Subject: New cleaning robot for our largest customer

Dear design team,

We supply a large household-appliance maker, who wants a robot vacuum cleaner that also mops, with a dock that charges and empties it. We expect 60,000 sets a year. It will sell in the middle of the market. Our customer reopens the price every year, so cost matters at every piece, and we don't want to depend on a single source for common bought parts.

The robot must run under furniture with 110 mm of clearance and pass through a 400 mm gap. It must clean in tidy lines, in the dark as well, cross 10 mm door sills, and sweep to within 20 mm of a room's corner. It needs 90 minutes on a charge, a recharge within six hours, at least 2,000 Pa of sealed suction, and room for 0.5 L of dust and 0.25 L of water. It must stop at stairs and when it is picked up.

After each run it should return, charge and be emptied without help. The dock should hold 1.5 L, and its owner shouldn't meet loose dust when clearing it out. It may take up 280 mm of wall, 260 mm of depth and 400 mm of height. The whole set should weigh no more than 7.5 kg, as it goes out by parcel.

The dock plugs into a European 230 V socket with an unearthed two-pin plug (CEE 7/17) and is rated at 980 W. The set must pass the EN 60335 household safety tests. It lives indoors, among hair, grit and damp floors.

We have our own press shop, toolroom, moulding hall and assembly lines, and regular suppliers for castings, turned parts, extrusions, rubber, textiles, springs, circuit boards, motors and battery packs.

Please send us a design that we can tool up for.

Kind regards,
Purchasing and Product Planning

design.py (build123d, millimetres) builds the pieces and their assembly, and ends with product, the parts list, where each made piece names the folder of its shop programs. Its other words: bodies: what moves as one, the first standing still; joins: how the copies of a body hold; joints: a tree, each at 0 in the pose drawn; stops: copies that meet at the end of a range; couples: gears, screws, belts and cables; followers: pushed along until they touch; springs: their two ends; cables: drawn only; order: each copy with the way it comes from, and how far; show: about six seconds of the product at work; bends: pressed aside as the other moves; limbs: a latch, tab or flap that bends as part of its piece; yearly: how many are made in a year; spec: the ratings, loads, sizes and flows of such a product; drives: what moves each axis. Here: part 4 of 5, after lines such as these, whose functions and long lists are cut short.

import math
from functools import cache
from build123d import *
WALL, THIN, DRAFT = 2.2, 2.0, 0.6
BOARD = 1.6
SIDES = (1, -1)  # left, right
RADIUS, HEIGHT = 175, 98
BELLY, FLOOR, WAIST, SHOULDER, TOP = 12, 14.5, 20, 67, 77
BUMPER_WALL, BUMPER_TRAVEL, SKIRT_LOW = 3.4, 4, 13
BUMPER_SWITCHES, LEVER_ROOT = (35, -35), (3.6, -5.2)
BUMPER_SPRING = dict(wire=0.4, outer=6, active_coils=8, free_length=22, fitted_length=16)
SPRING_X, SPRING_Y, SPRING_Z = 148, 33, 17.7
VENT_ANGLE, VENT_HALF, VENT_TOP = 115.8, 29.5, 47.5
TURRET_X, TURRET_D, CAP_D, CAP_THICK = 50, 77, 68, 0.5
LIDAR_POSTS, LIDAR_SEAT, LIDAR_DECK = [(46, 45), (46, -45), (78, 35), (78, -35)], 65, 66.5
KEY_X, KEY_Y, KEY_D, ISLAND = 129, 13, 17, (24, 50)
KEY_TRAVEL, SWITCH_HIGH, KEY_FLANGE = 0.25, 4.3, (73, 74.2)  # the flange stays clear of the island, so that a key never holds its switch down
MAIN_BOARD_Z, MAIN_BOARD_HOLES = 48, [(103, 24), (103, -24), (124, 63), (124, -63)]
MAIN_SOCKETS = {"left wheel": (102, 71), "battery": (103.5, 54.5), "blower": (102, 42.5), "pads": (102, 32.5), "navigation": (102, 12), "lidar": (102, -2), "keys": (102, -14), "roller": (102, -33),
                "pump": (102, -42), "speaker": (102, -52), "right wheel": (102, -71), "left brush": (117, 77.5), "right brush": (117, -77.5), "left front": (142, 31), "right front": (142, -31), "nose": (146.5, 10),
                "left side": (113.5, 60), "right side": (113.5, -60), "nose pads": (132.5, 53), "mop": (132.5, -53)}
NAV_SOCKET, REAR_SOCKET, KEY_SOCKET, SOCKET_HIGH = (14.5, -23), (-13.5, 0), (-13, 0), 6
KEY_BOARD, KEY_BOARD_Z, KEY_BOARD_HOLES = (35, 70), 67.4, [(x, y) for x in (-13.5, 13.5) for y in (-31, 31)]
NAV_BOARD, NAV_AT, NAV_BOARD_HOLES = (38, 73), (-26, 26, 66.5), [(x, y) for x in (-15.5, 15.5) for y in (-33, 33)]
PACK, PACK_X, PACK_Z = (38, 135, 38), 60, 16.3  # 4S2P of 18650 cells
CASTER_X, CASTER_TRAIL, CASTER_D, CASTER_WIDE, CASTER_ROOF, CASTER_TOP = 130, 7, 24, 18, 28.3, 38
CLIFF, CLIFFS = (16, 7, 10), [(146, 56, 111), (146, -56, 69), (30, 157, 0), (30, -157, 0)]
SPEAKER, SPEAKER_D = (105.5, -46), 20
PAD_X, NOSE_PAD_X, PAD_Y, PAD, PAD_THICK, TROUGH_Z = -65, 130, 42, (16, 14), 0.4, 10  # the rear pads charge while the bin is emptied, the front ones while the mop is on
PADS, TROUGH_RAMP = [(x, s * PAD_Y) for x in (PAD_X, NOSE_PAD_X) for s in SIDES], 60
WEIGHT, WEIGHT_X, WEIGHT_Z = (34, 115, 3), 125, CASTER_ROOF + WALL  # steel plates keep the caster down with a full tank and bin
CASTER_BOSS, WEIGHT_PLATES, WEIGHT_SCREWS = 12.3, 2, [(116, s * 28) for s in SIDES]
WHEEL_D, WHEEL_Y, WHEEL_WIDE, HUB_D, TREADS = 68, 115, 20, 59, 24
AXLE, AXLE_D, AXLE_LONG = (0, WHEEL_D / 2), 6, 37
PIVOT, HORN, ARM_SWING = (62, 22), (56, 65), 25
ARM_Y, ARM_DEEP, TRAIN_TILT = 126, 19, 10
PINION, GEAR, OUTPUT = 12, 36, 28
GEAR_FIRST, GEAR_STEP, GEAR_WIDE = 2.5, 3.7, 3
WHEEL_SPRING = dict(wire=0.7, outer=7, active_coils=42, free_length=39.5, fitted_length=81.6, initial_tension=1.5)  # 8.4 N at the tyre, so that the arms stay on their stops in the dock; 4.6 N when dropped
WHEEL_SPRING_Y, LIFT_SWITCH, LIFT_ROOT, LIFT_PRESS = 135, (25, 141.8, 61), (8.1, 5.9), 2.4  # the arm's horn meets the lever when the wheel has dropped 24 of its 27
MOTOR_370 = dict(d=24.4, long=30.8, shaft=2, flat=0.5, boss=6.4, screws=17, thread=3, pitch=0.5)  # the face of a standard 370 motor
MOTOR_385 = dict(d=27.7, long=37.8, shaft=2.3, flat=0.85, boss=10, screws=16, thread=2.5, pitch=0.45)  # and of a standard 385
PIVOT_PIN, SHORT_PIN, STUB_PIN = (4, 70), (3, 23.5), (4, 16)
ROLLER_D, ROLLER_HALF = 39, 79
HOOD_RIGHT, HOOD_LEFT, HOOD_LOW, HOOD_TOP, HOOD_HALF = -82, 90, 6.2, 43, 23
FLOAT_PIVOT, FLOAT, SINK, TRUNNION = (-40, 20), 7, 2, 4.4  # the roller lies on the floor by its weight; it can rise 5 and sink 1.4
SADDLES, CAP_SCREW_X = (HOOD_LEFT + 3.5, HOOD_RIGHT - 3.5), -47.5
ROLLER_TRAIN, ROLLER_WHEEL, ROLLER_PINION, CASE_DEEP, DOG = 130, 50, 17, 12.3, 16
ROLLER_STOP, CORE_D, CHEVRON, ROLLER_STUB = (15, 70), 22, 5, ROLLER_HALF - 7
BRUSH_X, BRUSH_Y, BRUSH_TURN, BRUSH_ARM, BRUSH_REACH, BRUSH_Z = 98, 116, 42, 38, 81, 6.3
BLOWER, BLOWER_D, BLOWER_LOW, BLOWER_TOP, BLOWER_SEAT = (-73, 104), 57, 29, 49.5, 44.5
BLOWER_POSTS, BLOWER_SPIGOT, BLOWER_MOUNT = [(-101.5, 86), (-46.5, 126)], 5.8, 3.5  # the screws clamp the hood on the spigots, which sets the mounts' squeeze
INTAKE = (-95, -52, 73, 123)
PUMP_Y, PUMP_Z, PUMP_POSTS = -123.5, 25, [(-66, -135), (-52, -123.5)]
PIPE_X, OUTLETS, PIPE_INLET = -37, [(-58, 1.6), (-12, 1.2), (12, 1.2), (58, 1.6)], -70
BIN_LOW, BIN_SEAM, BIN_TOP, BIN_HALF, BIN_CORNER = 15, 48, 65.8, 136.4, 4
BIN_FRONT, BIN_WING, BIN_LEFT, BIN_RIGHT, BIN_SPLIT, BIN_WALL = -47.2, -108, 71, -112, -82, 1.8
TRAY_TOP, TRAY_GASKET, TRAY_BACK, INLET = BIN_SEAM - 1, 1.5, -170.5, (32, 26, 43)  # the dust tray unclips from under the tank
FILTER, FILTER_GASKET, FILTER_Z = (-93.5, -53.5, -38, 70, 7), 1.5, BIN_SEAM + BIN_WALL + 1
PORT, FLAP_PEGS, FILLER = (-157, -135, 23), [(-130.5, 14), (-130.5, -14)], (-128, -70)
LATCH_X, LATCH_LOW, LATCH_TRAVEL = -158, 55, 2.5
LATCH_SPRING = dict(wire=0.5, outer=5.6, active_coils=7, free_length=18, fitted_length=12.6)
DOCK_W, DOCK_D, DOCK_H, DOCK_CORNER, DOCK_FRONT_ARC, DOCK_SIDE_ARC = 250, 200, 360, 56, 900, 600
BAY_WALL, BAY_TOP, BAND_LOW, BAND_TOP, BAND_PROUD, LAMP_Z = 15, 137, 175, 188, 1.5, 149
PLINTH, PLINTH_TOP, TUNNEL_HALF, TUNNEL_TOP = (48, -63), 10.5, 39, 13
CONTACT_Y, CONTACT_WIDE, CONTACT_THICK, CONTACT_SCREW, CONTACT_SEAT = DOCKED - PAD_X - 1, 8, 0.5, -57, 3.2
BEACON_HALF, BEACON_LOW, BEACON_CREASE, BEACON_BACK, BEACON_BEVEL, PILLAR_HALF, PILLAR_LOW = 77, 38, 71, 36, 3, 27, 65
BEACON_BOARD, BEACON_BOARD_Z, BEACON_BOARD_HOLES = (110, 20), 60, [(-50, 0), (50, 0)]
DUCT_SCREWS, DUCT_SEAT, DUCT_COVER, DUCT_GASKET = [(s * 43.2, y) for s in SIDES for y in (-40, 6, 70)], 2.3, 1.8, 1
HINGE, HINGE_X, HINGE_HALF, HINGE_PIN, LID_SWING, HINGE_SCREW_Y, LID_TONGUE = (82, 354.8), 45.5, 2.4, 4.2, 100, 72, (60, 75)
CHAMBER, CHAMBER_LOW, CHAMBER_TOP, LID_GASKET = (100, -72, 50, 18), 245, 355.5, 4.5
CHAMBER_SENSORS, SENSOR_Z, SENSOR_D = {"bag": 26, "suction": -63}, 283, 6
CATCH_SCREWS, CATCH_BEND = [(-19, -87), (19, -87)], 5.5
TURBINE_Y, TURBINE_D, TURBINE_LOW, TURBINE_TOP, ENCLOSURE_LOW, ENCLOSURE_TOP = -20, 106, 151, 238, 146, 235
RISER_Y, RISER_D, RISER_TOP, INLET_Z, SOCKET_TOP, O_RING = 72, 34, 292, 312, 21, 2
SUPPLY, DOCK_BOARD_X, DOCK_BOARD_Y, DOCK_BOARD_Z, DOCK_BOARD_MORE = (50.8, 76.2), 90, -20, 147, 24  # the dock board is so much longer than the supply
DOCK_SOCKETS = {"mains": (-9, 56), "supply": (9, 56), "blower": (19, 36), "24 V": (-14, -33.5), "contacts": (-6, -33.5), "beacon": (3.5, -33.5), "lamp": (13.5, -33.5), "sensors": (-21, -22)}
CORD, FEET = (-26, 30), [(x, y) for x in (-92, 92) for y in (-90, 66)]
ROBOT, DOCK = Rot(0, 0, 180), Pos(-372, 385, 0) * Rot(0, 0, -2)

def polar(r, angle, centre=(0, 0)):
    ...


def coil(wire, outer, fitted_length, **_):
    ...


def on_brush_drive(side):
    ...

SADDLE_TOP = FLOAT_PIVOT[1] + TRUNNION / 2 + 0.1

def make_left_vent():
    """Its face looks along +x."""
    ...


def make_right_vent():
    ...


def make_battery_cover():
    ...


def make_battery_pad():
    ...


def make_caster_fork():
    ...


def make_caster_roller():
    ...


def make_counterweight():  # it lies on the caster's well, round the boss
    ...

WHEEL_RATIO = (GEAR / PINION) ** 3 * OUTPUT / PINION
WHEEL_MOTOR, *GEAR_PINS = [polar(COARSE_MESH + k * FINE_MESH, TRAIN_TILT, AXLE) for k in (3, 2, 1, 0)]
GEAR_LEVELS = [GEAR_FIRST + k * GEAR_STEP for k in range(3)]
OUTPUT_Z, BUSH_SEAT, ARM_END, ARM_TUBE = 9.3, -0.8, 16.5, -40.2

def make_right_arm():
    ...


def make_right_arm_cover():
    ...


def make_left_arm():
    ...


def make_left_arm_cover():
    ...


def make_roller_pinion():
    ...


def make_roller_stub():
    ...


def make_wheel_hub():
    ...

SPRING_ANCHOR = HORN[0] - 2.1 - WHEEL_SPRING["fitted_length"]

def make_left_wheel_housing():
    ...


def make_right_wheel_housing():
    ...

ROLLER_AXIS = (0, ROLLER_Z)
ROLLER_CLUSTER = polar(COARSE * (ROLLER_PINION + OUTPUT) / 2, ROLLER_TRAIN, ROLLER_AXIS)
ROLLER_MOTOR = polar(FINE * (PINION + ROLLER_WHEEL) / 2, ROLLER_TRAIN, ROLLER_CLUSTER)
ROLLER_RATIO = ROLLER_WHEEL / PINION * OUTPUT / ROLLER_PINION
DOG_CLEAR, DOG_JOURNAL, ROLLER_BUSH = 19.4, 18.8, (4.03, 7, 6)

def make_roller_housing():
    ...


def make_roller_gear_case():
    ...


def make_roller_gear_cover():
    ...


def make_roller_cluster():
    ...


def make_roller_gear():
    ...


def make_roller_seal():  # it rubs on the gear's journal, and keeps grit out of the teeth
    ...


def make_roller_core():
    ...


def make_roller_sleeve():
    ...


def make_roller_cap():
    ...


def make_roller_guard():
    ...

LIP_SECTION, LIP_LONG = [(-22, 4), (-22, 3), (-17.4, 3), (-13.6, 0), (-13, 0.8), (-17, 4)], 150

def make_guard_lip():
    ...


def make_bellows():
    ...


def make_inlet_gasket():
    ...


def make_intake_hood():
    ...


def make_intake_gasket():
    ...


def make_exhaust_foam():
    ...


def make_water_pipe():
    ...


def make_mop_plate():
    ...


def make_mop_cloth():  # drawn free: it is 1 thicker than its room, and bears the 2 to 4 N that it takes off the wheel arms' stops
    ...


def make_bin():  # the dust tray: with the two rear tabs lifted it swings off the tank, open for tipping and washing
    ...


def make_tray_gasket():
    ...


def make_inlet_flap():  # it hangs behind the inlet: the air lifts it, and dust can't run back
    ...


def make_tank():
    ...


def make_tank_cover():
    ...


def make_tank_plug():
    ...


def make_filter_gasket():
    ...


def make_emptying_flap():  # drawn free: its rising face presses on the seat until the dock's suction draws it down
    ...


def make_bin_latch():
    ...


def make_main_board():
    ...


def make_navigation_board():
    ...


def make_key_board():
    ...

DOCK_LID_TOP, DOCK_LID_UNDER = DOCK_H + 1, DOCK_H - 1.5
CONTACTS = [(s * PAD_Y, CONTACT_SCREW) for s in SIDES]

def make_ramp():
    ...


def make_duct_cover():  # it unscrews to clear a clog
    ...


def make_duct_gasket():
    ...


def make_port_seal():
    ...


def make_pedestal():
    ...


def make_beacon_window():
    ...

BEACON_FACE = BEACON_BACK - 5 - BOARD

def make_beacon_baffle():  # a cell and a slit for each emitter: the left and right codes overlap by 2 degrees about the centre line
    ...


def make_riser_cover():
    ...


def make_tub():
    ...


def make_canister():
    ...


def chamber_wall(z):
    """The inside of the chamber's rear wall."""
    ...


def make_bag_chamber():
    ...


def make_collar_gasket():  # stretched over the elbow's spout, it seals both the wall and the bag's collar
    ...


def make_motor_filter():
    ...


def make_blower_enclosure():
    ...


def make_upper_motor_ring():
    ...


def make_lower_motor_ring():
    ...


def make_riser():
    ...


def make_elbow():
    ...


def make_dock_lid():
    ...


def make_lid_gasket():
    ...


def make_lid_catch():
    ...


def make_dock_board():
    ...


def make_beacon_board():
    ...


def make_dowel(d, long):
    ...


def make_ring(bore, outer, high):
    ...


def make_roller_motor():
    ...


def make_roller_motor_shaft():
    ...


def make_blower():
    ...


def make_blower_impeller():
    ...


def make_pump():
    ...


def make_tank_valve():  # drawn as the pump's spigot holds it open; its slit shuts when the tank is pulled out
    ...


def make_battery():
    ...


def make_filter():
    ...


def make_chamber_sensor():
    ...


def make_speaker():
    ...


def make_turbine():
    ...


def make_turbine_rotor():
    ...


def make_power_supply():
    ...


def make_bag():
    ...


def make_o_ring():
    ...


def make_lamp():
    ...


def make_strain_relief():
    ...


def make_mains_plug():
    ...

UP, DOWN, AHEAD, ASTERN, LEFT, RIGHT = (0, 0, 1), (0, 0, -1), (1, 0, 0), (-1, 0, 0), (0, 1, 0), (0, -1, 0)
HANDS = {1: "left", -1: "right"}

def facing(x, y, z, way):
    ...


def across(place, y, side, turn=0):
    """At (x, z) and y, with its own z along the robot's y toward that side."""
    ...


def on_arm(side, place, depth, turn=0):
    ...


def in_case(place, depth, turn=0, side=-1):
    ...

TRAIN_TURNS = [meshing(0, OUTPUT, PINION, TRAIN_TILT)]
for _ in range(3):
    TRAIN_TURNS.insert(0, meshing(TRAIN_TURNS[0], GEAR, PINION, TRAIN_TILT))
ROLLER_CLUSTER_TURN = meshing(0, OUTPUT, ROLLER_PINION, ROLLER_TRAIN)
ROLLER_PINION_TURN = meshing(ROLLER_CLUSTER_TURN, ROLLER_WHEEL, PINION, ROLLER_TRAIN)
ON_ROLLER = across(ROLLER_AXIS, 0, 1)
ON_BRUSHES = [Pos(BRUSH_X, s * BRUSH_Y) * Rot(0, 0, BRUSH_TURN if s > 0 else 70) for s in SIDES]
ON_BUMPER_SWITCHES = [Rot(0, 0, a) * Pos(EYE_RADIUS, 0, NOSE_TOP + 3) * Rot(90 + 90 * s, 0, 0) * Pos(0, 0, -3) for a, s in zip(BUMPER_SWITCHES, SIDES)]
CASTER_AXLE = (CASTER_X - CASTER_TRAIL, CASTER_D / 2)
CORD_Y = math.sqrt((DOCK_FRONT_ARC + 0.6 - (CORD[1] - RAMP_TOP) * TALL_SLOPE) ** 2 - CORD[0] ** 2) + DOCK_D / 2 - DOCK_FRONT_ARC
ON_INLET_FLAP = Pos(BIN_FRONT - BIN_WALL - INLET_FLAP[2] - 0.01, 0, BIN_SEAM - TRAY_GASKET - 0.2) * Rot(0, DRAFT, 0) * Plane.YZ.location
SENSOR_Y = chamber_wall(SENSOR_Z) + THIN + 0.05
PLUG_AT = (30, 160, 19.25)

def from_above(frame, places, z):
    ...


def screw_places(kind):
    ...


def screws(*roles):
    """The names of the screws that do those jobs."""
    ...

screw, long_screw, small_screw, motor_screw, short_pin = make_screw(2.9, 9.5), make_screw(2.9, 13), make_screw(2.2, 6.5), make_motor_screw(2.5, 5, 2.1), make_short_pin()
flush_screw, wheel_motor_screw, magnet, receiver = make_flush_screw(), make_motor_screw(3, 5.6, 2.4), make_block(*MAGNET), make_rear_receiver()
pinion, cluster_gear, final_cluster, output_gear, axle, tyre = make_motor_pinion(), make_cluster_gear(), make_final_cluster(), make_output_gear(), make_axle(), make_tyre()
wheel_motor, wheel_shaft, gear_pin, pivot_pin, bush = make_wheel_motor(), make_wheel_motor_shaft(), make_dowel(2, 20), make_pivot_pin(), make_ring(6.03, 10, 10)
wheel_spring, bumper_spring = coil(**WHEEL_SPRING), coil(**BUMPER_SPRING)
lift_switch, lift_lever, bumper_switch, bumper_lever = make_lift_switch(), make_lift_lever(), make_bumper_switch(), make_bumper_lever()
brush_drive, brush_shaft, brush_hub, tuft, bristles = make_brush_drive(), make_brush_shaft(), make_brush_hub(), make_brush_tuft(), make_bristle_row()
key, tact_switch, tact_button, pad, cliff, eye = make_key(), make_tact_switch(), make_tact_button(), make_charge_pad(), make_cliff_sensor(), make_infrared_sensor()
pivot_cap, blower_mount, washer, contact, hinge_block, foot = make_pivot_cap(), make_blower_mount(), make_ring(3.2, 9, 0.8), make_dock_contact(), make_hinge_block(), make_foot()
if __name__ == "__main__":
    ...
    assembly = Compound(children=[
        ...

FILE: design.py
        *[ROBOT * Pos(x, y, FLOOR) * Rot(0, 0, a) * cliff for x, y, a in CLIFFS],  # Cliff sensor
        ROBOT * Rot(0, 0, VENT_ANGLE) * make_left_vent(),  # Left vent-1
        ROBOT * Rot(0, 0, -VENT_ANGLE) * make_right_vent(),  # Right vent-1
        ROBOT * Pos(0, 0, MAIN_BOARD_Z) * make_main_board(),  # Main board-1
        ROBOT * Pos(*NAV_AT) * Rot(180, 0, 0) * make_navigation_board(),  # Navigation board-1
        ROBOT * Pos(KEY_X, 0, KEY_BOARD_Z - BOARD) * make_key_board(),  # Key board-1
        ROBOT * Pos(*SPEAKER, FLOOR) * make_speaker(),  # Speaker-1
        ROBOT * Pos(PACK_X, 0, PACK_Z) * make_battery(),  # Battery-1
        ROBOT * Pos(PACK_X, 0, PACK_Z + PACK[2]) * make_battery_pad(),  # Battery pad-1
        ROBOT * Pos(PACK_X, 0) * make_battery_cover(),  # Battery cover-1
        *[ROBOT * Pos(*p, TROUGH_Z - PAD_THICK) * pad for p in PADS],  # Charge pad
        ROBOT * Pos(CASTER_X, 0) * make_caster_fork(),  # Caster fork-1
        ROBOT * across(CASTER_AXLE, 0, 1) * make_caster_roller(),  # Caster roller-1
        ROBOT * across(CASTER_AXLE, -SHORT_PIN[1] / 2, 1) * short_pin,  # Short pin-1
        ROBOT * Pos(CASTER_X, 0, CASTER_TOP + 0.2) * make_ring(3.7, 11, 0.8),  # Caster washer-1
        *[ROBOT * Pos(0, 0, WEIGHT_Z + k * WEIGHT[2]) * make_counterweight() for k in range(WEIGHT_PLATES)],  # Counterweight
        ROBOT * make_left_wheel_housing(),  # Left wheel housing-1
        ROBOT * make_right_wheel_housing(),  # Right wheel housing-1
        ROBOT * across((0, 0), ARM_Y, -1) * make_left_arm(),  # Left arm-1
        ROBOT * across((0, 0), -ARM_Y, -1) * make_right_arm(),  # Right arm-1
        ROBOT * across((0, 0), ARM_Y, -1) * make_left_arm_cover(),  # Left arm cover-1
        ROBOT * across((0, 0), -ARM_Y, -1) * make_right_arm_cover(),  # Right arm cover-1
        *[ROBOT * on_arm(s, PIVOT, -43.8) * pivot_pin for s in SIDES],  # Pivot pin
        *[ROBOT * facing(SPRING_ANCHOR, s * WHEEL_SPRING_Y, HORN[1], AHEAD) * wheel_spring for s in SIDES],  # Wheel spring
        *[ROBOT * Pos(LIFT_SWITCH[0], s * LIFT_SWITCH[1], LIFT_SWITCH[2]) * lift_switch for s in SIDES],  # Lift switch
        *[ROBOT * Pos(LIFT_SWITCH[0], s * LIFT_SWITCH[1], LIFT_SWITCH[2]) * lift_lever for s in SIDES],  # Lift switch lever
        *[ROBOT * on_arm(s, WHEEL_MOTOR, 0, TRAIN_TILT + 90 * s) * wheel_motor for s in SIDES],  # Wheel motor
        *[ROBOT * on_arm(s, WHEEL_MOTOR, 0, TRAIN_TURNS[0]) * wheel_shaft for s in SIDES],  # Wheel motor shaft
        *[ROBOT * on_arm(s, WHEEL_MOTOR, GEAR_FIRST - 0.2, TRAIN_TURNS[0]) * pinion for s in SIDES],  # Motor pinion
        ROBOT * in_case(ROLLER_MOTOR, 8, ROLLER_PINION_TURN) * make_roller_pinion(),  # Roller pinion-1
        *[ROBOT * on_arm(s, GEAR_PINS[k], GEAR_LEVELS[k], TRAIN_TURNS[k + 1]) * cluster_gear for s in SIDES for k in (0, 1)],  # Cluster gear
        *[ROBOT * on_arm(s, GEAR_PINS[2], GEAR_LEVELS[2], TRAIN_TURNS[3]) * final_cluster for s in SIDES],  # Final cluster
        *[ROBOT * on_arm(s, p, 0.8) * gear_pin for s in SIDES for p in GEAR_PINS],  # Gear pin
        *[ROBOT * on_arm(s, AXLE, OUTPUT_Z) * output_gear for s in SIDES],  # Output gear
        *[ROBOT * on_arm(s, AXLE, BUSH_SEAT) * bush for s in SIDES],  # Axle bush
        *[ROBOT * on_arm(s, AXLE, ARM_DEEP + THIN - AXLE_LONG) * axle for s in SIDES],  # Axle
        *[ROBOT * across(AXLE, s * WHEEL_Y, s) * make_wheel_hub() for s in SIDES],  # Wheel hub
        *[ROBOT * across(AXLE, s * WHEEL_Y, s) * tyre for s in SIDES],  # Tyre
        ROBOT * make_roller_housing(),  # Roller housing-1
        ROBOT * in_case((0, 0), 0) * make_roller_gear_case(),  # Roller gear case-1
        ROBOT * in_case((0, 0), 0) * make_roller_gear_cover(),  # Roller gear cover-1
        ROBOT * in_case(ROLLER_MOTOR, 0, ROLLER_TRAIN + 90) * make_roller_motor(),  # Roller motor-1
        ROBOT * in_case(ROLLER_MOTOR, 0, ROLLER_PINION_TURN) * make_roller_motor_shaft(),  # Roller motor shaft-1
        ROBOT * in_case(ROLLER_CLUSTER, 11.45, ROLLER_CLUSTER_TURN, 1) * make_roller_cluster(),  # Roller cluster-1
        ROBOT * in_case(ROLLER_CLUSTER, 0.1) * make_dowel(2, 14),  # Roller cluster pin-1
        ROBOT * in_case(ROLLER_AXIS, 0) * make_roller_gear(),  # Roller gear-1
        ROBOT * in_case(ROLLER_AXIS, CASE_DEEP + THIN - SHORT_PIN[1]) * short_pin,  # Short pin-2
        ROBOT * ON_ROLLER * make_roller_core(),  # Roller core-1
        ROBOT * ON_ROLLER * Pos(0, 0, ROLLER_STUB) * make_roller_stub(),  # Roller stub-1
        ROBOT * ON_ROLLER * make_roller_sleeve(),  # Roller sleeve-1
        *[ROBOT * ON_ROLLER * Rot(0, 0, 60 + 120 * k) * bristles for k in range(3)],  # Bristle row
        ROBOT * across(ROLLER_AXIS, ROLLER_HALF + 0.5, 1) * make_roller_cap(),  # Roller cap-1
        ROBOT * across(ROLLER_AXIS, ROLLER_HALF + 0.5, 1) * make_ring(*ROLLER_BUSH),  # Roller bush-1
        ROBOT * across(ROLLER_AXIS, HOOD_RIGHT + 1.95, 1) * make_roller_seal(),  # Roller seal-1
        ROBOT * make_roller_guard(),  # Roller guard-1
        ROBOT * across((0, 0), LIP_LONG / 2, -1) * make_guard_lip(),  # Guard lip-1
        ROBOT * make_bellows(),  # Bellows-1
        *[ROBOT * Pos(CAP_SCREW_X, y, SADDLE_TOP) * pivot_cap for y in SADDLES],  # Pivot cap
        *[ROBOT * on_brush_drive(s) * brush_drive for s in SIDES],  # Brush drive
        *[ROBOT * place * brush_shaft for place in ON_BRUSHES],  # Brush shaft
        *[ROBOT * place * brush_hub for place in ON_BRUSHES],  # Brush hub
        *[ROBOT * place * Rot(0, 0, 120 * k) * tuft for place in ON_BRUSHES for k in range(3)],  # Brush tuft
        ROBOT * make_blower(),  # Blower-1
        ROBOT * Pos(*BLOWER, BLOWER_LOW + 2.5) * make_blower_impeller(),  # Blower impeller-1
        *[place * blower_mount for place in from_above(ROBOT, BLOWER_POSTS, BLOWER_SEAT)],  # Blower mount
        ROBOT * make_intake_hood(),  # Intake hood-1
        ROBOT * across((0, 0), INTAKE[2], -1) * make_intake_gasket(),  # Intake gasket-1
        ROBOT * across((-66, BLOWER_LOW + 8), 144, 1) * make_exhaust_foam(),  # Exhaust foam-1
        ROBOT * make_pump(),  # Pump-1
        ROBOT * Pos(PIPE_X, 0, FLOOR) * make_water_pipe(),  # Water pipe-1
        ROBOT * make_mop_plate(),  # Mop plate-1
        ROBOT * make_mop_cloth(),  # Mop cloth-1
        ROBOT * make_bin(),  # Bin-1
        ROBOT * ON_INLET_FLAP * make_inlet_flap(),  # Inlet flap-1
        ROBOT * Pos(0, 0, BIN_SEAM - TRAY_GASKET) * make_tray_gasket(),  # Tray gasket-1
        ROBOT * make_tank(),  # Tank-1
        ROBOT * make_tank_cover(),  # Tank cover-1
        ROBOT * Pos(*FILLER, BIN_TOP) * make_tank_plug(),  # Tank plug-1
        ROBOT * facing(BIN_WING - 0.2, PUMP_Y, PUMP_Z, AHEAD) * make_tank_valve(),  # Tank valve-1
        ROBOT * Pos(0, 0, FILTER_Z) * make_filter(),  # HEPA filter-1
        ROBOT * Pos(0, 0, FILTER_Z - FILTER_GASKET) * make_filter_gasket(),  # Filter gasket-1
        ROBOT * Pos(BIN_FRONT, 0) * Plane.YZ.location * make_inlet_gasket(),  # Inlet gasket-1
        ROBOT * make_emptying_flap(),  # Emptying flap-1
        ROBOT * make_bin_latch(),  # Bin latch-1
        ROBOT * Pos(LATCH_X, 0, BIN_SEAM + BIN_WALL) * coil(**LATCH_SPRING),  # Latch spring-1
        DOCK * make_ramp(),  # Ramp-1
        DOCK * Pos(0, 0, DUCT_SEAT - DUCT_COVER) * make_duct_cover(),  # Duct cover-1
        DOCK * Pos(0, 0, DUCT_SEAT) * make_duct_gasket(),  # Duct gasket-1
        DOCK * make_port_seal(),  # Port seal-1
        *[DOCK * Pos(x, y, CONTACT_SEAT - CONTACT_THICK) * Rot(0, 0, -90) * contact for x, y in CONTACTS],  # Dock contact
        *[place * foot for place in from_above(DOCK, FEET, 2.2)],  # Foot
        DOCK * make_pedestal(),  # Pedestal-1
        DOCK * make_beacon_window(),  # Beacon window-1
        DOCK * make_riser_cover(),  # Riser cover-1
        DOCK * across((0, BEACON_BOARD_Z), BEACON_BACK - 5, -1) * make_beacon_board(),  # Beacon board-1
        DOCK * across((0, BEACON_BOARD_Z), BEACON_FACE, -1) * make_beacon_baffle(),  # Beacon baffle-1
        DOCK * make_tub(),  # Tub-1
        DOCK * facing(0, 3.1 - DOCK_D / 2 + 1, LAMP_Z, RIGHT) * make_lamp(),  # Dock lamp-1
        DOCK * Pos(DOCK_BOARD_X, DOCK_BOARD_Y, DOCK_BOARD_Z) * make_power_supply(),  # Power supply-1
        DOCK * Pos(-DOCK_BOARD_X, DOCK_BOARD_Y, DOCK_BOARD_Z) * make_dock_board(),  # Dock board-1
        DOCK * make_canister(),  # Canister-1
        DOCK * make_bag_chamber(),  # Bag chamber-1
        DOCK * Pos(0, TURBINE_Y, CHAMBER_LOW + THIN + 2.5) * make_motor_filter(),  # Motor filter-1
        DOCK * facing(CHAMBER_SENSORS["bag"], SENSOR_Y, SENSOR_Z, LEFT) * make_chamber_sensor(),  # Bag sensor-1
        DOCK * facing(CHAMBER_SENSORS["suction"], SENSOR_Y, SENSOR_Z, LEFT) * make_chamber_sensor(),  # Suction sensor-1
        DOCK * make_bag(),  # Dust bag-1
        DOCK * Pos(0, TURBINE_Y) * make_blower_enclosure(),  # Blower enclosure-1
        DOCK * Pos(0, TURBINE_Y) * make_turbine(),  # Dock blower-1
        DOCK * Pos(0, TURBINE_Y, TURBINE_TOP - 14.5) * make_turbine_rotor(),  # Dock blower rotor-1
        DOCK * Pos(0, TURBINE_Y, TURBINE_TOP) * make_upper_motor_ring(),  # Upper motor ring-1
        DOCK * Pos(0, TURBINE_Y, ENCLOSURE_LOW + THIN) * make_lower_motor_ring(),  # Lower motor ring-1
        DOCK * Pos(0, RISER_Y, TUNNEL_TOP) * make_riser(),  # Riser-1
        DOCK * Pos(0, RISER_Y, SOCKET_TOP - 0.9 * O_RING) * make_o_ring(),  # Riser seal-1
        DOCK * Pos(0, RISER_Y, INLET_Z) * make_elbow(),  # Elbow-1
        DOCK * across((0, INLET_Z), chamber_wall(INLET_Z), -1) * make_collar_gasket(),  # Collar gasket-1
        DOCK * make_dock_lid(),  # Dock lid-1
        DOCK * Pos(0, 0, DOCK_LID_UNDER - LID_GASKET) * make_lid_gasket(),  # Lid gasket-1

        *[DOCK * Pos(s * HINGE_X, 0) * hinge_block for s in SIDES],  # Hinge block
        DOCK * make_lid_catch(),  # Lid catch-1
        DOCK * across(CORD, CORD_Y + 0.14, 1) * make_strain_relief(),  # Strain relief-1
        DOCK * facing(*PLUG_AT, ASTERN) * make_mains_plug(),  # Mains plug-1
        *[place * screw for place in screw_places("Screw")],  # Screw
        *[place * long_screw for place in screw_places("Long screw")],  # Long screw
        *[place * small_screw for place in screw_places("Small screw")],  # Small screw
        *[place * flush_screw for place in screw_places("Flush screw")],  # Flush screw
        *[place * wheel_motor_screw for place in screw_places("Wheel motor screw")],  # Wheel motor screw
        *[place * motor_screw for place in screw_places("Motor screw")],  # Motor screw
    ])


# ---------------------------------------------------------------- the product


def robot(*p):
    return [round(v, 3) for v in (ROBOT * Pos(*p)).position]


def dock(*p):
    return [round(v, 3) for v in (DOCK * Pos(*p)).position]


def way(frame, direction):
    return [round(v, 5) for v in (frame * Pos(*direction)).position - frame.position]


def each(name, *numbers):
    return [f"{name}-{k}" for k in numbers]


def one(*names):
    return [f"{name}-1" for name in names]


def made(material, finish, *names, **more):
    return {name: {"folder": name.lower().replace(" ", "_"), "material": material, "finish": finish, **more} for name in names}


def bought(what, material, finish, grams, **more):
    return {"bought": what, "material": material, "finish": finish, "grams": grams, **more}


def put(frame, direction, travel, *copies):
    """A step of the order; a bare piece name stands for its first copy."""
    names = [c for item in copies for c in (item if isinstance(item, list) else [item if item[0] == "@" or item[-1].isdigit() else f"{item}-1"])]
    return {"put": names, "from": way(frame, direction), "travel": travel}


def steer(frame, copy, *moves):
    """A step of several straight moves, from its place outward."""
    return {"put": [copy], "path": [way(frame, move) for move in moves]}


def fit(direction, travel, *copies):
    return put(ROBOT, direction, travel, *copies)


def fit_dock(direction, travel, *copies):
    return put(DOCK, direction, travel, *copies)


def group(name, first, *steps):
    return {"group": name, "steps": [{"put": first if isinstance(first, list) else [first]}, *steps]}


def hinge(name, on, at, axis, frame=ROBOT, **more):
    return {"name": name, "type": "hinge", "on": on, "moves": name, "at": list((frame * Pos(*at)).position), "axis": way(frame, axis), **more}


def slide(name, on, at, axis, travel, **more):
    return {"name": name, "type": "slide", "on": on, "moves": name, "at": robot(*at), "axis": way(ROBOT, axis), "range": [0, travel], **more}


def xz(place, y):
    return place[0], y, place[1]


def motor_threads(screws, thread, pitch, **_):
    return [{"male": False, "d": thread, "pitch": pitch, "from": [s * screws / 2, 0, 0], "to": [s * screws / 2, 0, -4]} for s in SIDES]


WHITE, BLACK, GREY = "#f4f4f4 plastic", "#151515 plastic", "#b4b4b4 plastic"
UNITS = dict(
    wheel="brushed DC motor 370, 14.4 V, 6000 rpm, 12 mN m at 0.7 A, with Hall encoder and D shaft", roller="small brushed DC motor 385, 12 V, 9500 rpm, with D shaft", brush="side brush gear motor 14.4 V 1.5 W, 160 rpm",
    lidar="360 degree triangulation lidar with its drive motor and belt, 5 V 2 W, class 1", blower="brushless blower motor 14.4 V 18 W with constant-power driver, impeller and volute, 2700 Pa at 25000 rpm with its inlet shut",
    bump="microswitch with sprung hinge lever on a screw mount, 30 V 0.1 A", lift="microswitch with sprung hinge lever and ear, 30 V 0.1 A",
    turbine="vacuum cleaner motor 230 V 950 W, double insulated, with thermal cut-out", key="tactile switch 6 x 6 x 4.3, surface mount, 1.6 N")

pieces = {
    **made("ABS", WHITE, "Top shell", "Lid", "Bumper", "Ramp", "Pedestal", "Riser cover", "Canister", "Dock lid", "Hinge block"),
    **made("ABS V0", WHITE, "Tub"),
    **made("PC-ABS", WHITE, "Turret guard"),
    **made("ABS", BLACK, "Chassis", "Bumper skirt", "Left vent", "Right vent", "Battery cover", "Left wheel housing", "Right wheel housing", "Left arm", "Right arm",
           "Wheel hub", "Roller housing", "Roller gear case", "Roller core", "Intake hood", "Water pipe", "Bin", "Tank", "Tank cover", "Beacon baffle"),
    **made("ABS", GREY, "Button island", "Key", "Mop plate"),
    **made("ABS", "#d08a14 plastic", "Roller guard"),
    **made("ABS", "clear", "Duct cover"),
    **made("PC", "#0c0c0c plastic", "Bumper window", "Beacon window"),
    **made("TPU", "#d08a14 plastic", "Brush hub"),
    **made("PA6", "#e8e0c8 plastic", "Motor pinion", "Roller pinion", "Final cluster", "Roller gear"),
    **made("PA6", BLACK, "Caster roller"),
    **made("acetal (POM)", WHITE, "Cluster gear", "Output gear", "Roller cluster"),
    **made("acetal (POM)", BLACK, "Left arm cover", "Right arm cover", "Roller gear cover", "Caster fork", "Roller cap", "Pivot cap", "Bin latch"),
    **made("acetal (POM)", "#8c8c8c plastic", "Lid catch"),
    **made("PP", "#505050 plastic", "Bag chamber"),
    **made("PP V0", BLACK, "Blower enclosure"),
    **made("PVC", "grey plastic", "Riser", "Elbow"),
    **made("TPE", "#303030 rubber", "Tyre"),
    **made("rubber EPDM", "#303030 rubber", "Bumper strip", "Guard lip"),
    **made("TPE", "#909090 rubber", "Port seal"),
    **made("rubber NR", "#d08a14 rubber", "Roller sleeve"),
    **made("rubber EPDM", "black rubber", "Upper motor ring", "Lower motor ring", "Blower mount", "Inlet flap"),
    **made("silicone", "#606060 rubber", "Bellows", "Tank plug", "Emptying flap"),
    **made("foam", "#383838 foam", "Battery pad", "Intake gasket", "Inlet gasket", "Filter gasket", "Exhaust foam", "Motor filter", "Lid gasket", "Collar gasket", "Tray gasket", "Duct gasket"),
    **made("felt", "#d8d8d0 felt", "Roller seal"),
    **made("felt", "#787878 felt", "Mop cloth"),
    **made("aluminium 5052-H32", "brushed aluminium", "Turret cap"),
    **made("brass C260", "nickel", "Charge pad", set=True),
    **made("phosphor bronze", "nickel", "Dock contact", flexible=True),
    **made("cold-heading steel C10C", "zinc steel", "Axle", "Pivot pin", "Short pin", "Roller stub"),
    **made("mild steel S235", "zinc steel", "Counterweight"),
    **made("spring steel", "steel", "Wheel spring", "Bumper spring"),
    **made("stainless steel 304", "stainless steel", "Latch spring"),
    **made("FR4", "green", "Main board", "Navigation board", "Key board", "Dock board", "Beacon board"),
    "Wheel motor": bought(UNITS["wheel"], "steel", "zinc steel", 54, threads=motor_threads(**MOTOR_370)),
    "Wheel motor shaft": bought(UNITS["wheel"], "steel", "steel", 4),
    "Roller motor": bought(UNITS["roller"], "steel", "zinc steel", 75.2, threads=motor_threads(**MOTOR_385)),
    "Roller motor shaft": bought(UNITS["roller"], "steel", "steel", 0.5),
    "Brush drive": bought(UNITS["brush"], "ABS", "#484848 plastic", 48),
    "Brush shaft": bought(UNITS["brush"], "acetal (POM)", WHITE, 2),
    "Lidar base": bought(UNITS["lidar"], "ABS", BLACK, 115),
    "Lidar head": bought(UNITS["lidar"], "ABS", "#0c0c0c plastic", 65),
    "Blower": bought(UNITS["blower"], "ABS", "#d8d8d0 plastic", 135),
    "Blower impeller": bought(UNITS["blower"], "PC", BLACK, 25),
    "Dock blower": bought(UNITS["turbine"], "steel", "zinc steel", 660),
    "Dock blower rotor": bought(UNITS["turbine"], "steel", "aluminium", 240),
    "Key switch": bought(UNITS["key"], "pa6", BLACK, 0.25),
    "Key switch button": bought(UNITS["key"], "pom", GREY, 0.025),
    "Battery": bought("lithium-ion pack 4S2P 18650, 14.4 V 5200 mAh, with protection board, thermistor and keyed socket", "lithium-ion cells in a sleeve", "#1e6fd0 plastic", 400),
    "Pump": bought("micro diaphragm water pump 5 V 0.8 W with check valve", "PP", WHITE, 22),
    "Tank valve": bought("self-sealing silicone cross-slit valve for an 8 mm hole and a 4 mm spigot", "silicone", "#606060 rubber", 0.3),
    "Speaker": bought("voice prompt speaker, 20 across, 8 ohm, 0.5 W", "zinc steel", "zinc steel", 3),
    "Cliff sensor": bought("infrared cliff sensor module 3.3 V", "PC", BLACK, 3),
    "Infrared sensor": bought("infrared proximity and beacon receiver module 3.3 V", "PC", BLACK, 2),
    "Rear receiver": bought("infrared beacon receiver module 3.3 V", "PC", BLACK, 0.8),
    "Mop sensor": bought("Hall sensor module 3.3 V", "PC", BLACK, 0.5),
    "Bag sensor": bought("reflective infrared sensor module 5 V, with a sealing push-in bush for a 6 mm hole", "PC", BLACK, 0.8),
    "Suction sensor": bought("vacuum pressure sensor module 5 V, 0 to -40 kPa, with a sealing push-in bush for a 6 mm hole", "PC", BLACK, 0.8),
    "Antenna": bought("self-adhesive 2.4 GHz film antenna 30 x 8 with U.FL lead", "polyimide", BLACK, 0.3),
    "Magnet": bought("neodymium block magnet 12 x 6 x 2", "neodymium", "nickel", 1.1),
    "Roller bush": bought("sintered bronze bush 4 x 7 x 6", "sintered bronze SINT-A50, oil-soaked", "bronze", 1),
    "Flush screw": bought("countersunk tapping screw ISO 7050 ST2.2 x 6.5, cross recess", "steel", "zinc steel", 0.17, threads=[{"male": True, "d": 2.2, "pitch": -0.8, "from": [0, 0, -1.1], "to": [0, 0, -6.5]}]),
    "Bumper switch": bought(UNITS["bump"], "PBT", BLACK, 1.3),
    "Bumper switch lever": bought(UNITS["bump"], "stainless steel", "stainless steel", 0.12),
    "Lift switch": bought(UNITS["lift"], "PBT", BLACK, 0.8),
    "Lift switch lever": bought(UNITS["lift"], "stainless steel", "stainless steel", 0.12),
    "HEPA filter": bought("pleated HEPA filter cassette 108 x 40 x 7", "paper", "white", 12),
    "Brush tuft": bought("nylon bristle tuft, 0.15 filaments, 51 long", "PA6", "#2a2a2a plastic", 0.5, flexible=True),
    "Bristle row": bought("nylon bristle strip, 0.15 filaments, 150 long", "PA6", "#2a2a2a plastic", 1.5, flexible=True),
    "Axle bush": bought("sintered bronze bush 6 x 10 x 10", "sintered bronze SINT-A50, oil-soaked", "bronze", 3.3),
    "Bumper washer": bought("large or penny washer ISO7093 M3, 9 x 0.8, zinc steel", "steel", "zinc steel", 0.35),
    "Caster washer": bought("large or penny washer ISO7093 M3.5, 11 x 0.8, zinc steel", "steel", "zinc steel", 0.5),
    "Power supply": bought("charger board, mains 230 V to 24 V DC, 30 W, isolated", "circuit board", "green circuit board", 68),
    "Dust bag": bought("nonwoven dust bag 2 L with card collar and self-closing rubber flap", "fabric", "white fabric", 27),
    "Strain relief": bought("strain relief bushing, hole 11.1 x 10, round cord 6", "pa6", BLACK, 1.2),
    "Mains plug": bought("European mains plug CEE 7/17, 10 A, 1.5 m cord 2 x 0.75 mm2", "pvc", WHITE, 115),
    "Dock lamp": {"bought": "LED 3", "finish": "#909090 plastic"},
    "Foot": {"bought": "FOOT 8x2.2"},
    "Gear pin": {"bought": "ISO2338 2x20"},
    "Roller cluster pin": {"bought": "ISO2338 2x14"},
    "Riser seal": {"bought": "ORING 34x2"},
    "Screw": {"bought": "TAPPING 2.9x9.5"},
    "Long screw": {"bought": "TAPPING 2.9x13"},
    "Small screw": {"bought": "TAPPING 2.2x6.5"},
    "Wheel motor screw": {"bought": "ISO7045 M3x5"},
    "Motor screw": {"bought": "ISO7045 M2.5x5"},  # the motors' screws have a patch of thread lock
}

bodies = {
    "dock": one("Ramp"),
    "robot": one("Chassis", "Top shell", "Lid", "Turret guard", "Turret cap", "Lidar base", "Button island", "Left vent", "Right vent", "Main board", "Navigation board", "Key board", "Speaker", "Battery",
                 "Battery pad", "Battery cover", "Left wheel housing", "Right wheel housing", "Bellows", "Blower", "Intake hood", "Intake gasket", "Exhaust foam", "Pump", "Water pipe", "Mop plate", "Mop cloth",
                 "Antenna", "Mop sensor", "Magnet")
    + [c for name in ("Key switch", "Bumper spring", "Bumper switch", "Rear receiver", "Pivot pin", "Wheel spring", "Lift switch", "Pivot cap", "Brush drive", "Blower mount", "Counterweight") for c in each(name, 1, 2)]
    + each("Charge pad", 1, 2, 3, 4) + each("Bumper washer", 1, 2, 3, 4) + each("Cliff sensor", 1, 2, 3, 4) + each("Infrared sensor", 1, 2, 3, 4, 5)
    + screws("shell", "housing", "brush drive", "pivot cap", "pump", "main board", "lidar", "battery", "sensor", "blower", "left switch", "right switch", "shell boards", "bumper", "weight"),
    "bumper": one("Bumper", "Bumper window", "Bumper strip", "Bumper skirt"),
    "lidar": one("Lidar head"),
    "blower": one("Blower impeller"),
    "caster": one("Caster fork", "Short pin", "Caster washer") + screws("caster"),
    "caster roller": one("Caster roller"),
    "roller housing": one("Roller housing", "Roller gear case", "Roller gear cover", "Roller motor", "Roller cluster pin", "Roller cap", "Roller bush", "Roller seal", "Roller guard", "Guard lip") + ["Short pin-2"] + screws("gear case", "roller motor"),
    "roller": one("Roller core", "Roller stub", "Roller sleeve", "Roller gear") + each("Bristle row", 1, 2, 3),
    "roller cluster": one("Roller cluster"),
    "roller rotor": one("Roller motor shaft", "Roller pinion"),
    "bin": one("Bin", "Tank", "Tank cover", "Tank plug", "Tank valve", "HEPA filter", "Filter gasket", "Inlet gasket", "Emptying flap", "Latch spring", "Inlet flap", "Tray gasket") + ["Magnet-2"],
    "bin latch": one("Bin latch"),
    "dock lid": one("Dock lid", "Lid gasket"),
    "dock blower": one("Dock blower rotor"),
}
joins = [[*one(a, b), how] for a, b, how in (
    ("Lid", "Top shell", "snap"), ("Roller guard", "Roller housing", "snap"), ("Mop plate", "Chassis", "snap"), ("Strain relief", "Pedestal", "snap"), ("Bin", "Tank", "snap"), ("Short pin", "Caster fork", "snap"),
    # the welds are ultrasonic, each on an energy director that isn't drawn
    ("Button island", "Lid", "weld"), ("Bumper skirt", "Bumper", "weld"), ("Water pipe", "Chassis", "weld"), ("Tank cover", "Tank", "weld"),
    ("Turret cap", "Turret guard", "glue"), ("Bumper window", "Bumper", "glue"), ("Bumper strip", "Bumper", "glue"), ("Speaker", "Chassis", "glue"), ("Battery pad", "Battery", "glue"),
    ("Roller sleeve", "Roller core", "glue"), ("Guard lip", "Roller guard", "glue"), ("Intake gasket", "Intake hood", "glue"), ("Exhaust foam", "Blower", "glue"), ("Inlet gasket", "Bin", "glue"),
    ("Filter gasket", "HEPA filter", "glue"), ("Riser cover", "Pedestal", "glue"), ("Dock lamp", "Tub", "glue"), ("Lid gasket", "Dock lid", "glue"), ("Riser", "Elbow", "glue"),
    ("Tray gasket", "Tank", "glue"), ("Inlet flap", "Bin", "glue"), ("Duct gasket", "Duct cover", "glue"), ("Roller seal", "Roller housing", "glue"), ("Antenna", "Top shell", "glue"),
    ("Mop sensor", "Chassis", "glue"), ("Magnet", "Mop plate", "glue"),
    ("Mop cloth", "Mop plate", "glue"),  # hook-and-loop tape holds it, and it peels off for washing
    ("Roller bush", "Roller cap", "press"), ("Roller stub", "Roller core", "press"), ("Bellows", "Chassis", "press"), ("Motor filter", "Bag chamber", "press"), ("Upper motor ring", "Dock blower", "press"),
    ("Collar gasket", "Elbow", "press"), ("Riser seal", "Ramp", "press"), ("Bag sensor", "Bag chamber", "press"), ("Suction sensor", "Bag chamber", "press"),
    # these soft pieces are buttoned in behind a bead
    ("Tank plug", "Tank cover", "press"), ("Tank valve", "Tank", "press"), ("Emptying flap", "Bin", "press"), ("Port seal", "Ramp", "press"),
    # filter and bag slide into rails, where their squeezed gaskets hold them
    ("Filter gasket", "Tank", "rests"), ("Dust bag", "Bag chamber", "rests"))]
joins += [[c, "Chassis-1", "snap"] for c in each("Cliff sensor", 1, 2, 3, 4)] + [[c, "Chassis-1", "stake"] for c in each("Charge pad", 1, 2, 3, 4)] + [[c, "Ramp-1", "glue"] for c in each("Foot", 1, 2, 3, 4)]
joins += [["Roller pinion-1", "Roller motor shaft-1", "press"], ["Short pin-2", "Roller gear cover-1", "press"], ["Magnet-2", "Tank-1", "glue"]] + [[c, "Top shell-1", "glue"] for c in each("Rear receiver", 1, 2)]
joins += [[c, "Roller sleeve-1", "glue"] for c in each("Bristle row", 1, 2, 3)]  # the filaments are drawn as solid strips
joints = [
    {"name": "travel", "type": "turn-slide", "on": "dock", "moves": "robot", "at": robot(0, 0, AXLE[1]), "axis": way(ROBOT, AHEAD), "about": [0, 0, 1], "range": {"slide": [0, 300], "turn": [-180, 180]}, "loose": True},
    slide("bumper", "robot", (RADIUS, 0, WAIST), ASTERN, BUMPER_TRAVEL),
    hinge("lidar", "robot", (TURRET_X, 0, LIDAR_DECK), UP),
    hinge("blower", "robot", (*BLOWER, BLOWER_LOW), UP),
    hinge("caster", "robot", (CASTER_X, 0, CASTER_ROOF), UP, holds_by="load"),
    hinge("caster roller", "caster", xz(CASTER_AXLE, 0), LEFT),
    hinge("roller housing", "robot", xz(FLOAT_PIVOT, 0), RIGHT, range=[-SINK, FLOAT], holds_by="load"),
    hinge("roller", "roller housing", xz(ROLLER_AXIS, 0), LEFT),  # it sweeps backward, up the lip and into the duct
    hinge("roller cluster", "roller housing", xz(ROLLER_CLUSTER, HOOD_RIGHT - 7), LEFT),
    hinge("roller rotor", "roller housing", xz(ROLLER_MOTOR, HOOD_RIGHT), LEFT),
    slide("bin", "robot", (BIN_WING, 0, BIN_LOW), ASTERN, 140, comes_out=True, after={"bin latch": LATCH_TRAVEL}),
    slide("bin latch", "bin", (LATCH_X, 0, LATCH_LOW), DOWN, LATCH_TRAVEL),
    hinge("dock lid", "dock", (0, *HINGE), ASTERN, DOCK, range=[0, LID_SWING], after={"lid catch": CATCH_BEND}, holds_by="hand"),
    hinge("dock blower", "dock", (0, TURBINE_Y, TURBINE_LOW + 30), UP, DOCK),
]
couples = [
    {"follows": "roller cluster", "drive": "roller", "ratio": -OUTPUT / ROLLER_PINION, "between": one("Roller cluster", "Roller gear")},
    {"follows": "roller rotor", "drive": "roller cluster", "ratio": -ROLLER_WHEEL / PINION, "between": ["Roller pinion-1", "Roller cluster-1"]},
]
WHEEL_MOTOR_SPEED, ROLLER_MOTOR_SPEED = 6 * 5400, 6 * 9000  # degrees a second, under load
drives = [
    {"joint": "roller", "by": one("Roller motor", "Roller motor shaft"), "rated": 0.05, "peak": 0.15, "speed": round(ROLLER_MOTOR_SPEED / ROLLER_RATIO)},
    {"joint": "lidar", "by": one("Lidar base", "Lidar head"), "rated": 0.004, "peak": 0.01, "speed": 1800},
    {"joint": "blower", "by": one("Blower", "Blower impeller"), "rated": 0.007, "peak": 0.015, "speed": 108000},
    {"joint": "dock blower", "by": one("Dock blower", "Dock blower rotor"), "rated": 0.15, "peak": 0.4, "speed": 210000},
]
stops = [
    {"joint": "roller housing", "at": -SINK, "between": one("Roller housing", "Chassis")},
    {"joint": "roller housing", "at": FLOAT, "between": one("Roller housing", "Top shell")},
    {"joint": "dock lid", "at": LID_SWING, "between": one("Dock lid", "Hinge block")},
    *[{"joint": "bumper", "at": at, "between": one("Bumper skirt", "Chassis")} for at in (0, BUMPER_TRAVEL)],
]
springs = [{"copy": "Latch spring-1", "from": ["bin", robot(LATCH_X, 0, BIN_SEAM + BIN_WALL)], "to": ["bin latch", robot(LATCH_X, 0, BIN_SEAM + BIN_WALL + LATCH_SPRING["fitted_length"])]}]
bends = [["Bellows-1", "Roller housing-1"]]
followers, modules = [], []

for k, s in enumerate(SIDES, 1):
    hand, out, inward = HANDS[s], (0, s, 0), (0, -s, 0)
    arm, cover, housing = one(f"{hand.title()} arm", f"{hand.title()} arm cover", f"{hand.title()} wheel housing")
    motor, shaft, pinion, final, output, axle, bush, hub, tyre, spring = [f"{n}-{k}" for n in ("Wheel motor", "Wheel motor shaft", "Motor pinion", "Final cluster", "Output gear", "Axle", "Axle bush", "Wheel hub", "Tyre", "Wheel spring")]
    clusters, pins, tufts = each("Cluster gear", 2 * k - 1, 2 * k), each("Gear pin", 3 * k - 2, 3 * k - 1, 3 * k), each("Brush tuft", 3 * k - 2, 3 * k - 1, 3 * k)
    train = [(f"{hand} wheel", output, AXLE), (f"{hand} gear 3", final, GEAR_PINS[2]), (f"{hand} gear 2", clusters[1], GEAR_PINS[1]), (f"{hand} gear 1", clusters[0], GEAR_PINS[0]), (f"{hand} rotor", pinion, WHEEL_MOTOR)]
    bodies |= {name: [gear] for name, gear, _ in train}
    bodies |= {f"{hand} arm": [arm, cover, motor, bush, *pins, *screws(f"{hand} arm", f"{hand} motor")], f"{hand} wheel": [hub, tyre, axle, output], f"{hand} rotor": [shaft, pinion],
               f"{hand} brush": [f"Brush hub-{k}", f"Brush shaft-{k}", *tufts, *screws(f"{hand} brush")], f"{hand} key": [f"Key-{k}", f"Key switch button-{k}"]}
    joins += [[pinion, shaft, "press"], [output, axle, "press"], [hub, axle, "press"], [tyre, hub, "overmould"], [bush, arm, "press"], [f"Pivot pin-{k}", housing, "press"], [f"Key switch-{k}", "Key board-1", "solder"]]
    joins += [[tuft, f"Brush hub-{k}", "crimp"] for tuft in tufts]  # a wire staple anchors each tuft, which is drawn solid
    joints += [hinge(f"{hand} arm", "robot", xz(PIVOT, s * ARM_Y), RIGHT, range=[0, ARM_SWING], holds_by="load"), *[hinge(name, f"{hand} arm", xz(at, s * (ARM_Y + 8)), LEFT) for name, _, at in train],
               hinge(f"{hand} brush", "robot", (BRUSH_X, s * BRUSH_Y, FLOOR), (0, 0, -s)), slide(f"{hand} key", "robot", (KEY_X, s * KEY_Y, TOP), DOWN, KEY_TRAVEL)]
    couples += [{"follows": b[0], "drive": a[0], "ratio": -(GEAR if a[1] != output else OUTPUT) / PINION, "between": [b[1], a[1]]} for a, b in zip(train, train[1:])]
    drives += [{"joint": f"{hand} wheel", "by": [motor, shaft], "rated": 0.2, "peak": 0.66, "speed": round(WHEEL_MOTOR_SPEED / WHEEL_RATIO)}, {"joint": f"{hand} brush", "by": [f"Brush drive-{k}", f"Brush shaft-{k}"], "rated": 0.02, "peak": 0.08, "speed": 960}]
    stops += [{"joint": f"{hand} arm", "at": at, "between": [arm, housing]} for at in (0, ARM_SWING)]
    springs += [{"copy": spring, "from": ["robot", robot(SPRING_ANCHOR, s * WHEEL_SPRING_Y, HORN[1])], "to": [f"{hand} arm", robot(SPRING_ANCHOR + WHEEL_SPRING["fitted_length"], s * WHEEL_SPRING_Y, HORN[1])]},
                {"copy": f"Bumper spring-{k}", "from": ["robot", robot(SPRING_X, s * SPRING_Y, SPRING_Z)], "to": ["bumper", robot(SPRING_X + BUMPER_SPRING["fitted_length"], s * SPRING_Y, SPRING_Z)]}]
    bodies[f"{hand} bumper lever"] = [f"Bumper switch lever-{k}"]
    joints += [hinge(f"{hand} bumper lever", "robot", (ON_BUMPER_SWITCHES[k - 1] * Pos(*LEVER_ROOT, 3)).position, (0, 0, -s), range=[0, 30])]
    followers += [{"joint": f"{hand} bumper lever", "between": [f"Bumper switch lever-{k}", "Bumper-1"], "toward": -1}]
    bodies[f"{hand} lift lever"] = [f"Lift switch lever-{k}"]
    joints += [hinge(f"{hand} lift lever", "robot", (LIFT_SWITCH[0] + LIFT_ROOT[0], s * LIFT_SWITCH[1], LIFT_SWITCH[2] + LIFT_ROOT[1]), LEFT, range=[0, 18])]
    followers += [{"joint": f"{hand} lift lever", "between": [f"Lift switch lever-{k}", arm], "toward": -1}]
    modules += [
        group(f"{hand} wheel", hub, fit(inward, 30, tyre)),
        group(f"{hand} arm", arm, fit(out, 30, bush, *pins), fit(inward, 50, motor, shaft), fit(out, 30, screws(f"{hand} motor")), *[fit(out, 30, gear) for gear in (pinion, *clusters, final)],
              fit(inward, 45, axle), fit(out, 30, output), fit(out, 20, cover), fit(out, 20, screws(f"{hand} arm")), fit(inward, 60, f"@{hand} wheel")),
        group(f"{hand} module", housing, fit(DOWN, 60, f"Lift switch-{k}", f"Lift switch lever-{k}"), fit(DOWN, 60, screws(f"{hand} switch")), fit(DOWN, 60, spring), fit(DOWN, 70, f"@{hand} arm"), fit(out, 75, f"Pivot pin-{k}")),
        group(f"{hand} brush", f"Brush hub-{k}", *[fit((*polar(1, (BRUSH_TURN if s > 0 else 70) + 120 * n), 0), 15, tuft) for n, tuft in enumerate(tufts)]),
    ]

order = [
    *modules,
    group("roller drive", "Roller gear case-1", fit(LEFT, 30, "Roller motor", "Roller motor shaft"), fit(RIGHT, 25, screws("roller motor"), "Roller cluster pin"), fit(RIGHT, 25, "Roller pinion-1"),
          fit(RIGHT, 30, "Roller gear"), fit(RIGHT, 25, "Roller cluster")),
    group("roller drive cover", "Roller gear cover-1", fit(RIGHT, 30, "Short pin-2")),
    group("roller module", "Roller housing-1", steer(ROBOT, "Roller seal-1", (0, 3, 0), (0, 0, -40)), fit(RIGHT, 60, "@roller drive"), fit(RIGHT, 30, "@roller drive cover"), fit(RIGHT, 20, screws("gear case"))),
    group("roller cap", "Roller cap-1", fit(RIGHT, 15, "Roller bush")),
    group("roller", "Roller core-1", fit(LEFT, 20, "Roller stub"), fit(LEFT, 170, "Roller sleeve"), *[put(ROBOT * ON_ROLLER, (*polar(1, 60 + 120 * n), 0), 20, f"Bristle row-{n + 1}") for n in range(3)], fit(LEFT, 20, "@roller cap")),
    group("guard", "Roller guard-1", fit(DOWN, 10, "Guard lip")),
    group("caster roller", "Caster roller-1", fit(LEFT, 40, "Short pin")),
    group("caster", "Caster fork-1", fit(DOWN, 30, "@caster roller")),
    group("bumper", "Bumper-1", fit(DOWN, 20, "Bumper skirt"), fit(AHEAD, 160, "Bumper window"), fit(AHEAD, 140, "Bumper strip")),
    group("shell", "Top shell-1", fit(DOWN, 60, "@keys", "Navigation board", "Antenna", each("Rear receiver", 1, 2)), fit(DOWN, 60, screws("shell boards"))),
    group("lid", "Lid-1", fit(DOWN, 15, "Button island")),
    group("battery", "Battery-1", fit(UP, 10, "Battery pad")),
    group("mop", "Mop plate-1", fit(DOWN, 10, "Mop cloth"), fit(UP, 15, "Magnet")),
    group("filter", "HEPA filter-1", fit(DOWN, 10, "Filter gasket")),
    group("tank", "Tank-1", fit(AHEAD, 70, "Tank valve"), fit(UP, 25, "Latch spring", "Magnet-2"), fit(UP, 20, "Bin latch"), fit(UP, 20, "Tank cover"), fit(DOWN, 40, "Tray gasket")),
    group("bin", "Bin-1", fit(DOWN, 10, "Emptying flap"), steer(ROBOT, "Inlet flap-1", (-5, 0, 0), (0, 0, 30)), fit(UP, 40, "@tank"), fit(AHEAD, 10, "Inlet gasket"), fit(LEFT, 180, "@filter"), fit(UP, 15, "Tank plug")),
    group("dock lid", "Dock lid-1", fit_dock(DOWN, 15, "Lid gasket"), fit_dock(AHEAD, 80, "Hinge block-1"), fit_dock(ASTERN, 80, "Hinge block-2")),
    group("dock blower", "Blower enclosure-1", fit_dock(UP, 95, "Lower motor ring"), fit_dock(UP, 95, "Dock blower", "Dock blower rotor"), fit_dock(UP, 25, "Upper motor ring")),
    group("chamber", "Canister-1", fit_dock(UP, 130, "Bag chamber"), fit_dock(UP, 35, screws("chamber")), fit_dock(UP, 120, "Motor filter", "Lid catch"), fit_dock(UP, 35, screws("catch")),
          steer(DOCK, "Elbow-1", (0, 4.9, 0), (0, 0, -160)), steer(DOCK, "Collar gasket-1", (0, -12, 0), (0, 0, 80)), *[steer(DOCK, sensor, (0, 4, 0), (0, 0, -125)) for sensor in one("Bag sensor", "Suction sensor")],
          fit_dock(UP, 115, "Dust bag"), fit_dock(UP, 30, "@dock lid"), fit_dock(DOWN, 180, screws("hinge")),
          fit_dock(DOWN, 110, "@dock blower"), fit_dock(DOWN, 110, screws("enclosure"))),
    group("duct cover", "Duct cover-1", fit_dock(UP, 10, "Duct gasket")),
    group("ramp", "Ramp-1", fit_dock(DOWN, 15, "@duct cover"), fit_dock(DOWN, 15, each("Dock contact", 1, 2), each("Foot", 1, 2, 3, 4)), fit_dock(DOWN, 15, screws("contact", "duct")), fit_dock(UP, 20, "Port seal", "Riser seal")),
    group("dock", "Pedestal-1", fit_dock(RIGHT, 30, "Beacon board"), fit_dock(RIGHT, 30, screws("beacon"), "Beacon baffle"), fit_dock(RIGHT, 30, "Beacon window"), fit_dock(RIGHT, 30, screws("window"), "Riser cover"),
          fit_dock(LEFT, 20, "Strain relief"), fit_dock(UP, 20, "Tub"), fit_dock(UP, 60, screws("pedestal")), fit_dock(UP, 60, "Power supply", "Dock board"), fit_dock(UP, 60, screws("dock boards")),
          steer(DOCK, "Dock lamp-1", (0, 10, 0), (0, 0, 50)), fit_dock(UP, 60, "@chamber"), fit_dock(DOWN, 145, screws("tub")), fit_dock(DOWN, 295, "Riser"),
          fit_dock(DOWN, 30, "@ramp"), fit_dock(DOWN, 20, screws("ramp"))),
    {"put": ["Chassis-1"]}, fit(DOWN, 20, each("Charge pad", 1, 2, 3, 4)), fit(UP, 60, each("Cliff sensor", 1, 2, 3, 4), "Speaker", "Water pipe", "Mop sensor"), fit(UP, 80, "@left module"), fit(UP, 80, "@right module"),
    fit(DOWN, 25, screws("housing")), *[fit(UP, 70, f"Brush drive-{k}", f"Brush shaft-{k}") for k in (1, 2)], fit(UP, 60, screws("brush drive")), fit(UP, 80, "@roller module"), fit(ASTERN, 70, "Bellows"),
    steer(ROBOT, "Pivot cap-2", (0, 0, 1.7), (-12, 0, 0), (0, 0, 60)), fit(UP, 60, "Pivot cap", "Pump", each("Blower mount", 1, 2)), fit(UP, 60, screws("pivot cap", "pump")), fit(UP, 60, "Blower", "Blower impeller"), fit(UP, 50, "Exhaust foam", "Intake hood"),
    fit(UP, 40, screws("blower"), "Intake gasket"), fit(DOWN, 45, "@caster"), fit(UP, 40, "Caster washer"), fit(UP, 45, screws("caster")), fit(UP, 40, "Counterweight-1"), fit(UP, 40, "Counterweight-2"), fit(UP, 45, screws("weight")),
    fit(UP, 40, each("Infrared sensor", 1, 2, 3, 4, 5)), *[fit(UP, 40, f"Bumper switch-{k}", f"Bumper switch lever-{k}") for k in (1, 2)], fit(UP, 45, screws("sensor")),
    steer(ROBOT, "@bumper", (0, 0, 16), (15, 0, 0), (0, 0, 60)), fit(UP, 70, each("Bumper washer", 1, 2, 3, 4), each("Bumper spring", 1, 2)),
    fit(UP, 70, screws("bumper")), fit(UP, 40, "Main board"), fit(UP, 45, screws("main board")), fit(UP, 40, "Lidar base", "Lidar head"), fit(UP, 40, "Turret guard"), fit(UP, 45, screws("lidar"), "Turret cap"),
    fit(UP, 80, "Left vent", "Right vent"), fit(ASTERN, 140, "@bin"),
    fit(UP, 85, "@shell"), fit(DOWN, 55, screws("shell")), fit(UP, 30, each("Key", 1, 2)), fit(UP, 35, "@lid"),
    fit(DOWN, 60, "@battery"), fit(DOWN, 25, "Battery cover"), fit(DOWN, 30, screws("battery")), steer(ROBOT, "@roller", (0, 6.7, 0), (0, 0, -45)), fit(DOWN, 25, "@guard"),
    fit(DOWN, 20, "@left brush"), fit(DOWN, 20, "@right brush"), fit(DOWN, 20, screws("left brush", "right brush")), fit(DOWN, 20, "@mop"),
    fit_dock(UP, 100, "@dock"),
    fit_dock(UP, 60, "Mains plug"),
]
order.insert(0, group("keys", "Key board-1", *[fit(UP, 10, f"Key switch-{k}", f"Key switch button-{k}") for k in (1, 2)]))


def lead(d, finish, body, *points):
    """A cable through points; a fourth item fixes that point to another body."""
    frame, spots = DOCK if body == "dock" else ROBOT, [Vector(*p[:3]) for p in points]
    heads = [(spots[min(k + 1, len(spots) - 1)] - p).normalized() + (p - spots[k - 1]).normalized() if 0 < k < len(spots) - 1 else spots[k + 1] - p if k == 0 else p - spots[k - 1] for k, p in enumerate(spots)]
    return {"d": d, "finish": finish, "through": [[p[3] if len(p) > 3 else body, [round(v, 2) for v in (frame * Pos(*p[:3])).position], way(frame, head.normalized())] for p, head in zip(points, heads)]}


def pair(d, finish, body, *points):
    """Two leads side by side in a way of that width, out in its colour and back in black; they part to their terminals at each end."""
    apart, beside = d / 4 + 1.1, (0.19 * d, 0.19 * d)
    row = (apart, 0) if body == "dock" else (0, apart)
    shifts = [(0.7 * apart, 0.7 * apart), *[beside] * (len(points) - 3), row, row]
    return [lead(d / 2, colour, body, *[(p[0] + s * x, p[1] + s * y, *p[2:]) for p, (x, y) in zip(points, shifts)]) for s, colour in zip(SIDES, (finish, DARK))]


def into(socket, along=0):
    """The last two points of a lead that is plugged into the main board."""
    x, y = MAIN_SOCKETS[socket]
    return [(x, y + along, MAIN_BOARD_Z + BOARD + z) for z in (SOCKET_HIGH + 2.5, SOCKET_HIGH - 2)]


def into_dock(socket):
    x, y = DOCK_SOCKETS[socket]
    return [(x - DOCK_BOARD_X, y + DOCK_BOARD_Y, DOCK_BOARD_Z + BOARD + z) for z in (SOCKET_HIGH + 5, SOCKET_HIGH - 2)]


def on_side(side, *points):
    return [(p[0], side * p[1], *p[2:]) for p in points]


# 230 V, 4.3 A: plug and cord -> dock board (6.3 A fuse, varistor, 16 A high-inrush relay) -> dock blower, and -> the 24 V supply
# 24 V, 1.25 A: supply -> dock board -> 5 V step-down (controller, lamp, beacon board, bag and suction sensors), and -> switch and shunt -> contacts -> either pair of charge pads
#   The contacts carry only a 1 mA probe until it finds the robot's 4k7; the robot asks to be emptied by three breaks in its charging current.
#   The blower runs only with a bag in, and stops without suction (lid open) or above 10 kPa (bag full, duct blocked).
# 16.8 V, 1.2 A: pads -> LT3652HV charger on the main board -> pack; it needs no controller, starts a flat pack at 0.18 A, and fills it in 290 minutes
# 14.4 V, 5 A: pack -> main board (5 A fuse, main switch, which key 1 latches on and a 3 s hold drops) -> two DRV8871 bridges (wheel motors, 0.82 A for 0.66 N m, two seconds in ten),
#   low-side switches with shunts (roller 2.5 A peak, side brushes 0.3 A) and the blower's own driver (1.3 A)
#   The two brush drives and their leads are alike; the right one's socket has its poles reversed, so that both sweep inward.
# 5 V, 2 A: step-down on the main board, from pack or pads, enabled by the main switch or the dock -> lidar and its motor switch, pump switch, speaker amplifier, navigation board (with antenna, rear receivers and the bin's Hall switch)
# 3.3 V, 0.3 A: regulator on the main board -> controller, gyro, and as its inputs the Hall encoders, cliff, infrared and mop sensors, bumper and lift switches and keys
# Bundles of three to eight cores are drawn as two leads; each branch has a keyed plug at its unit, and these are left out
# There are no brakes: the bridges short the windings. A key, a lift switch, a cliff sensor or a missing bin stops all drives through the controller.
RED, DARK, PALE, LIVE = "red plastic", "black plastic", "#d8d8d8 plastic", "brown plastic"
cables = [
    *pair(3.8, RED, "robot", (70, 60, PACK_Z + PACK[2]), (70, 60, 59), (65, 59.5, 66), (54, 58.5, 68), (46, 65, 68), (54, 71, 68), (71, 68, 68.5), (83, 57.5, 68), (94, 55.5, 66), *into("battery")),  # the loop lets the pack come out to be unplugged
    *pair(2.6, RED, "robot", (-61.5, 93, 24), (-55, 83.5, 25), (-44, 78, 32), (-33, 75, 48), (-10, 63, 57), (20, 55, 60), (60, 53.5, 60), (84, 48, 62), (96, 44, 64), *into("blower")),
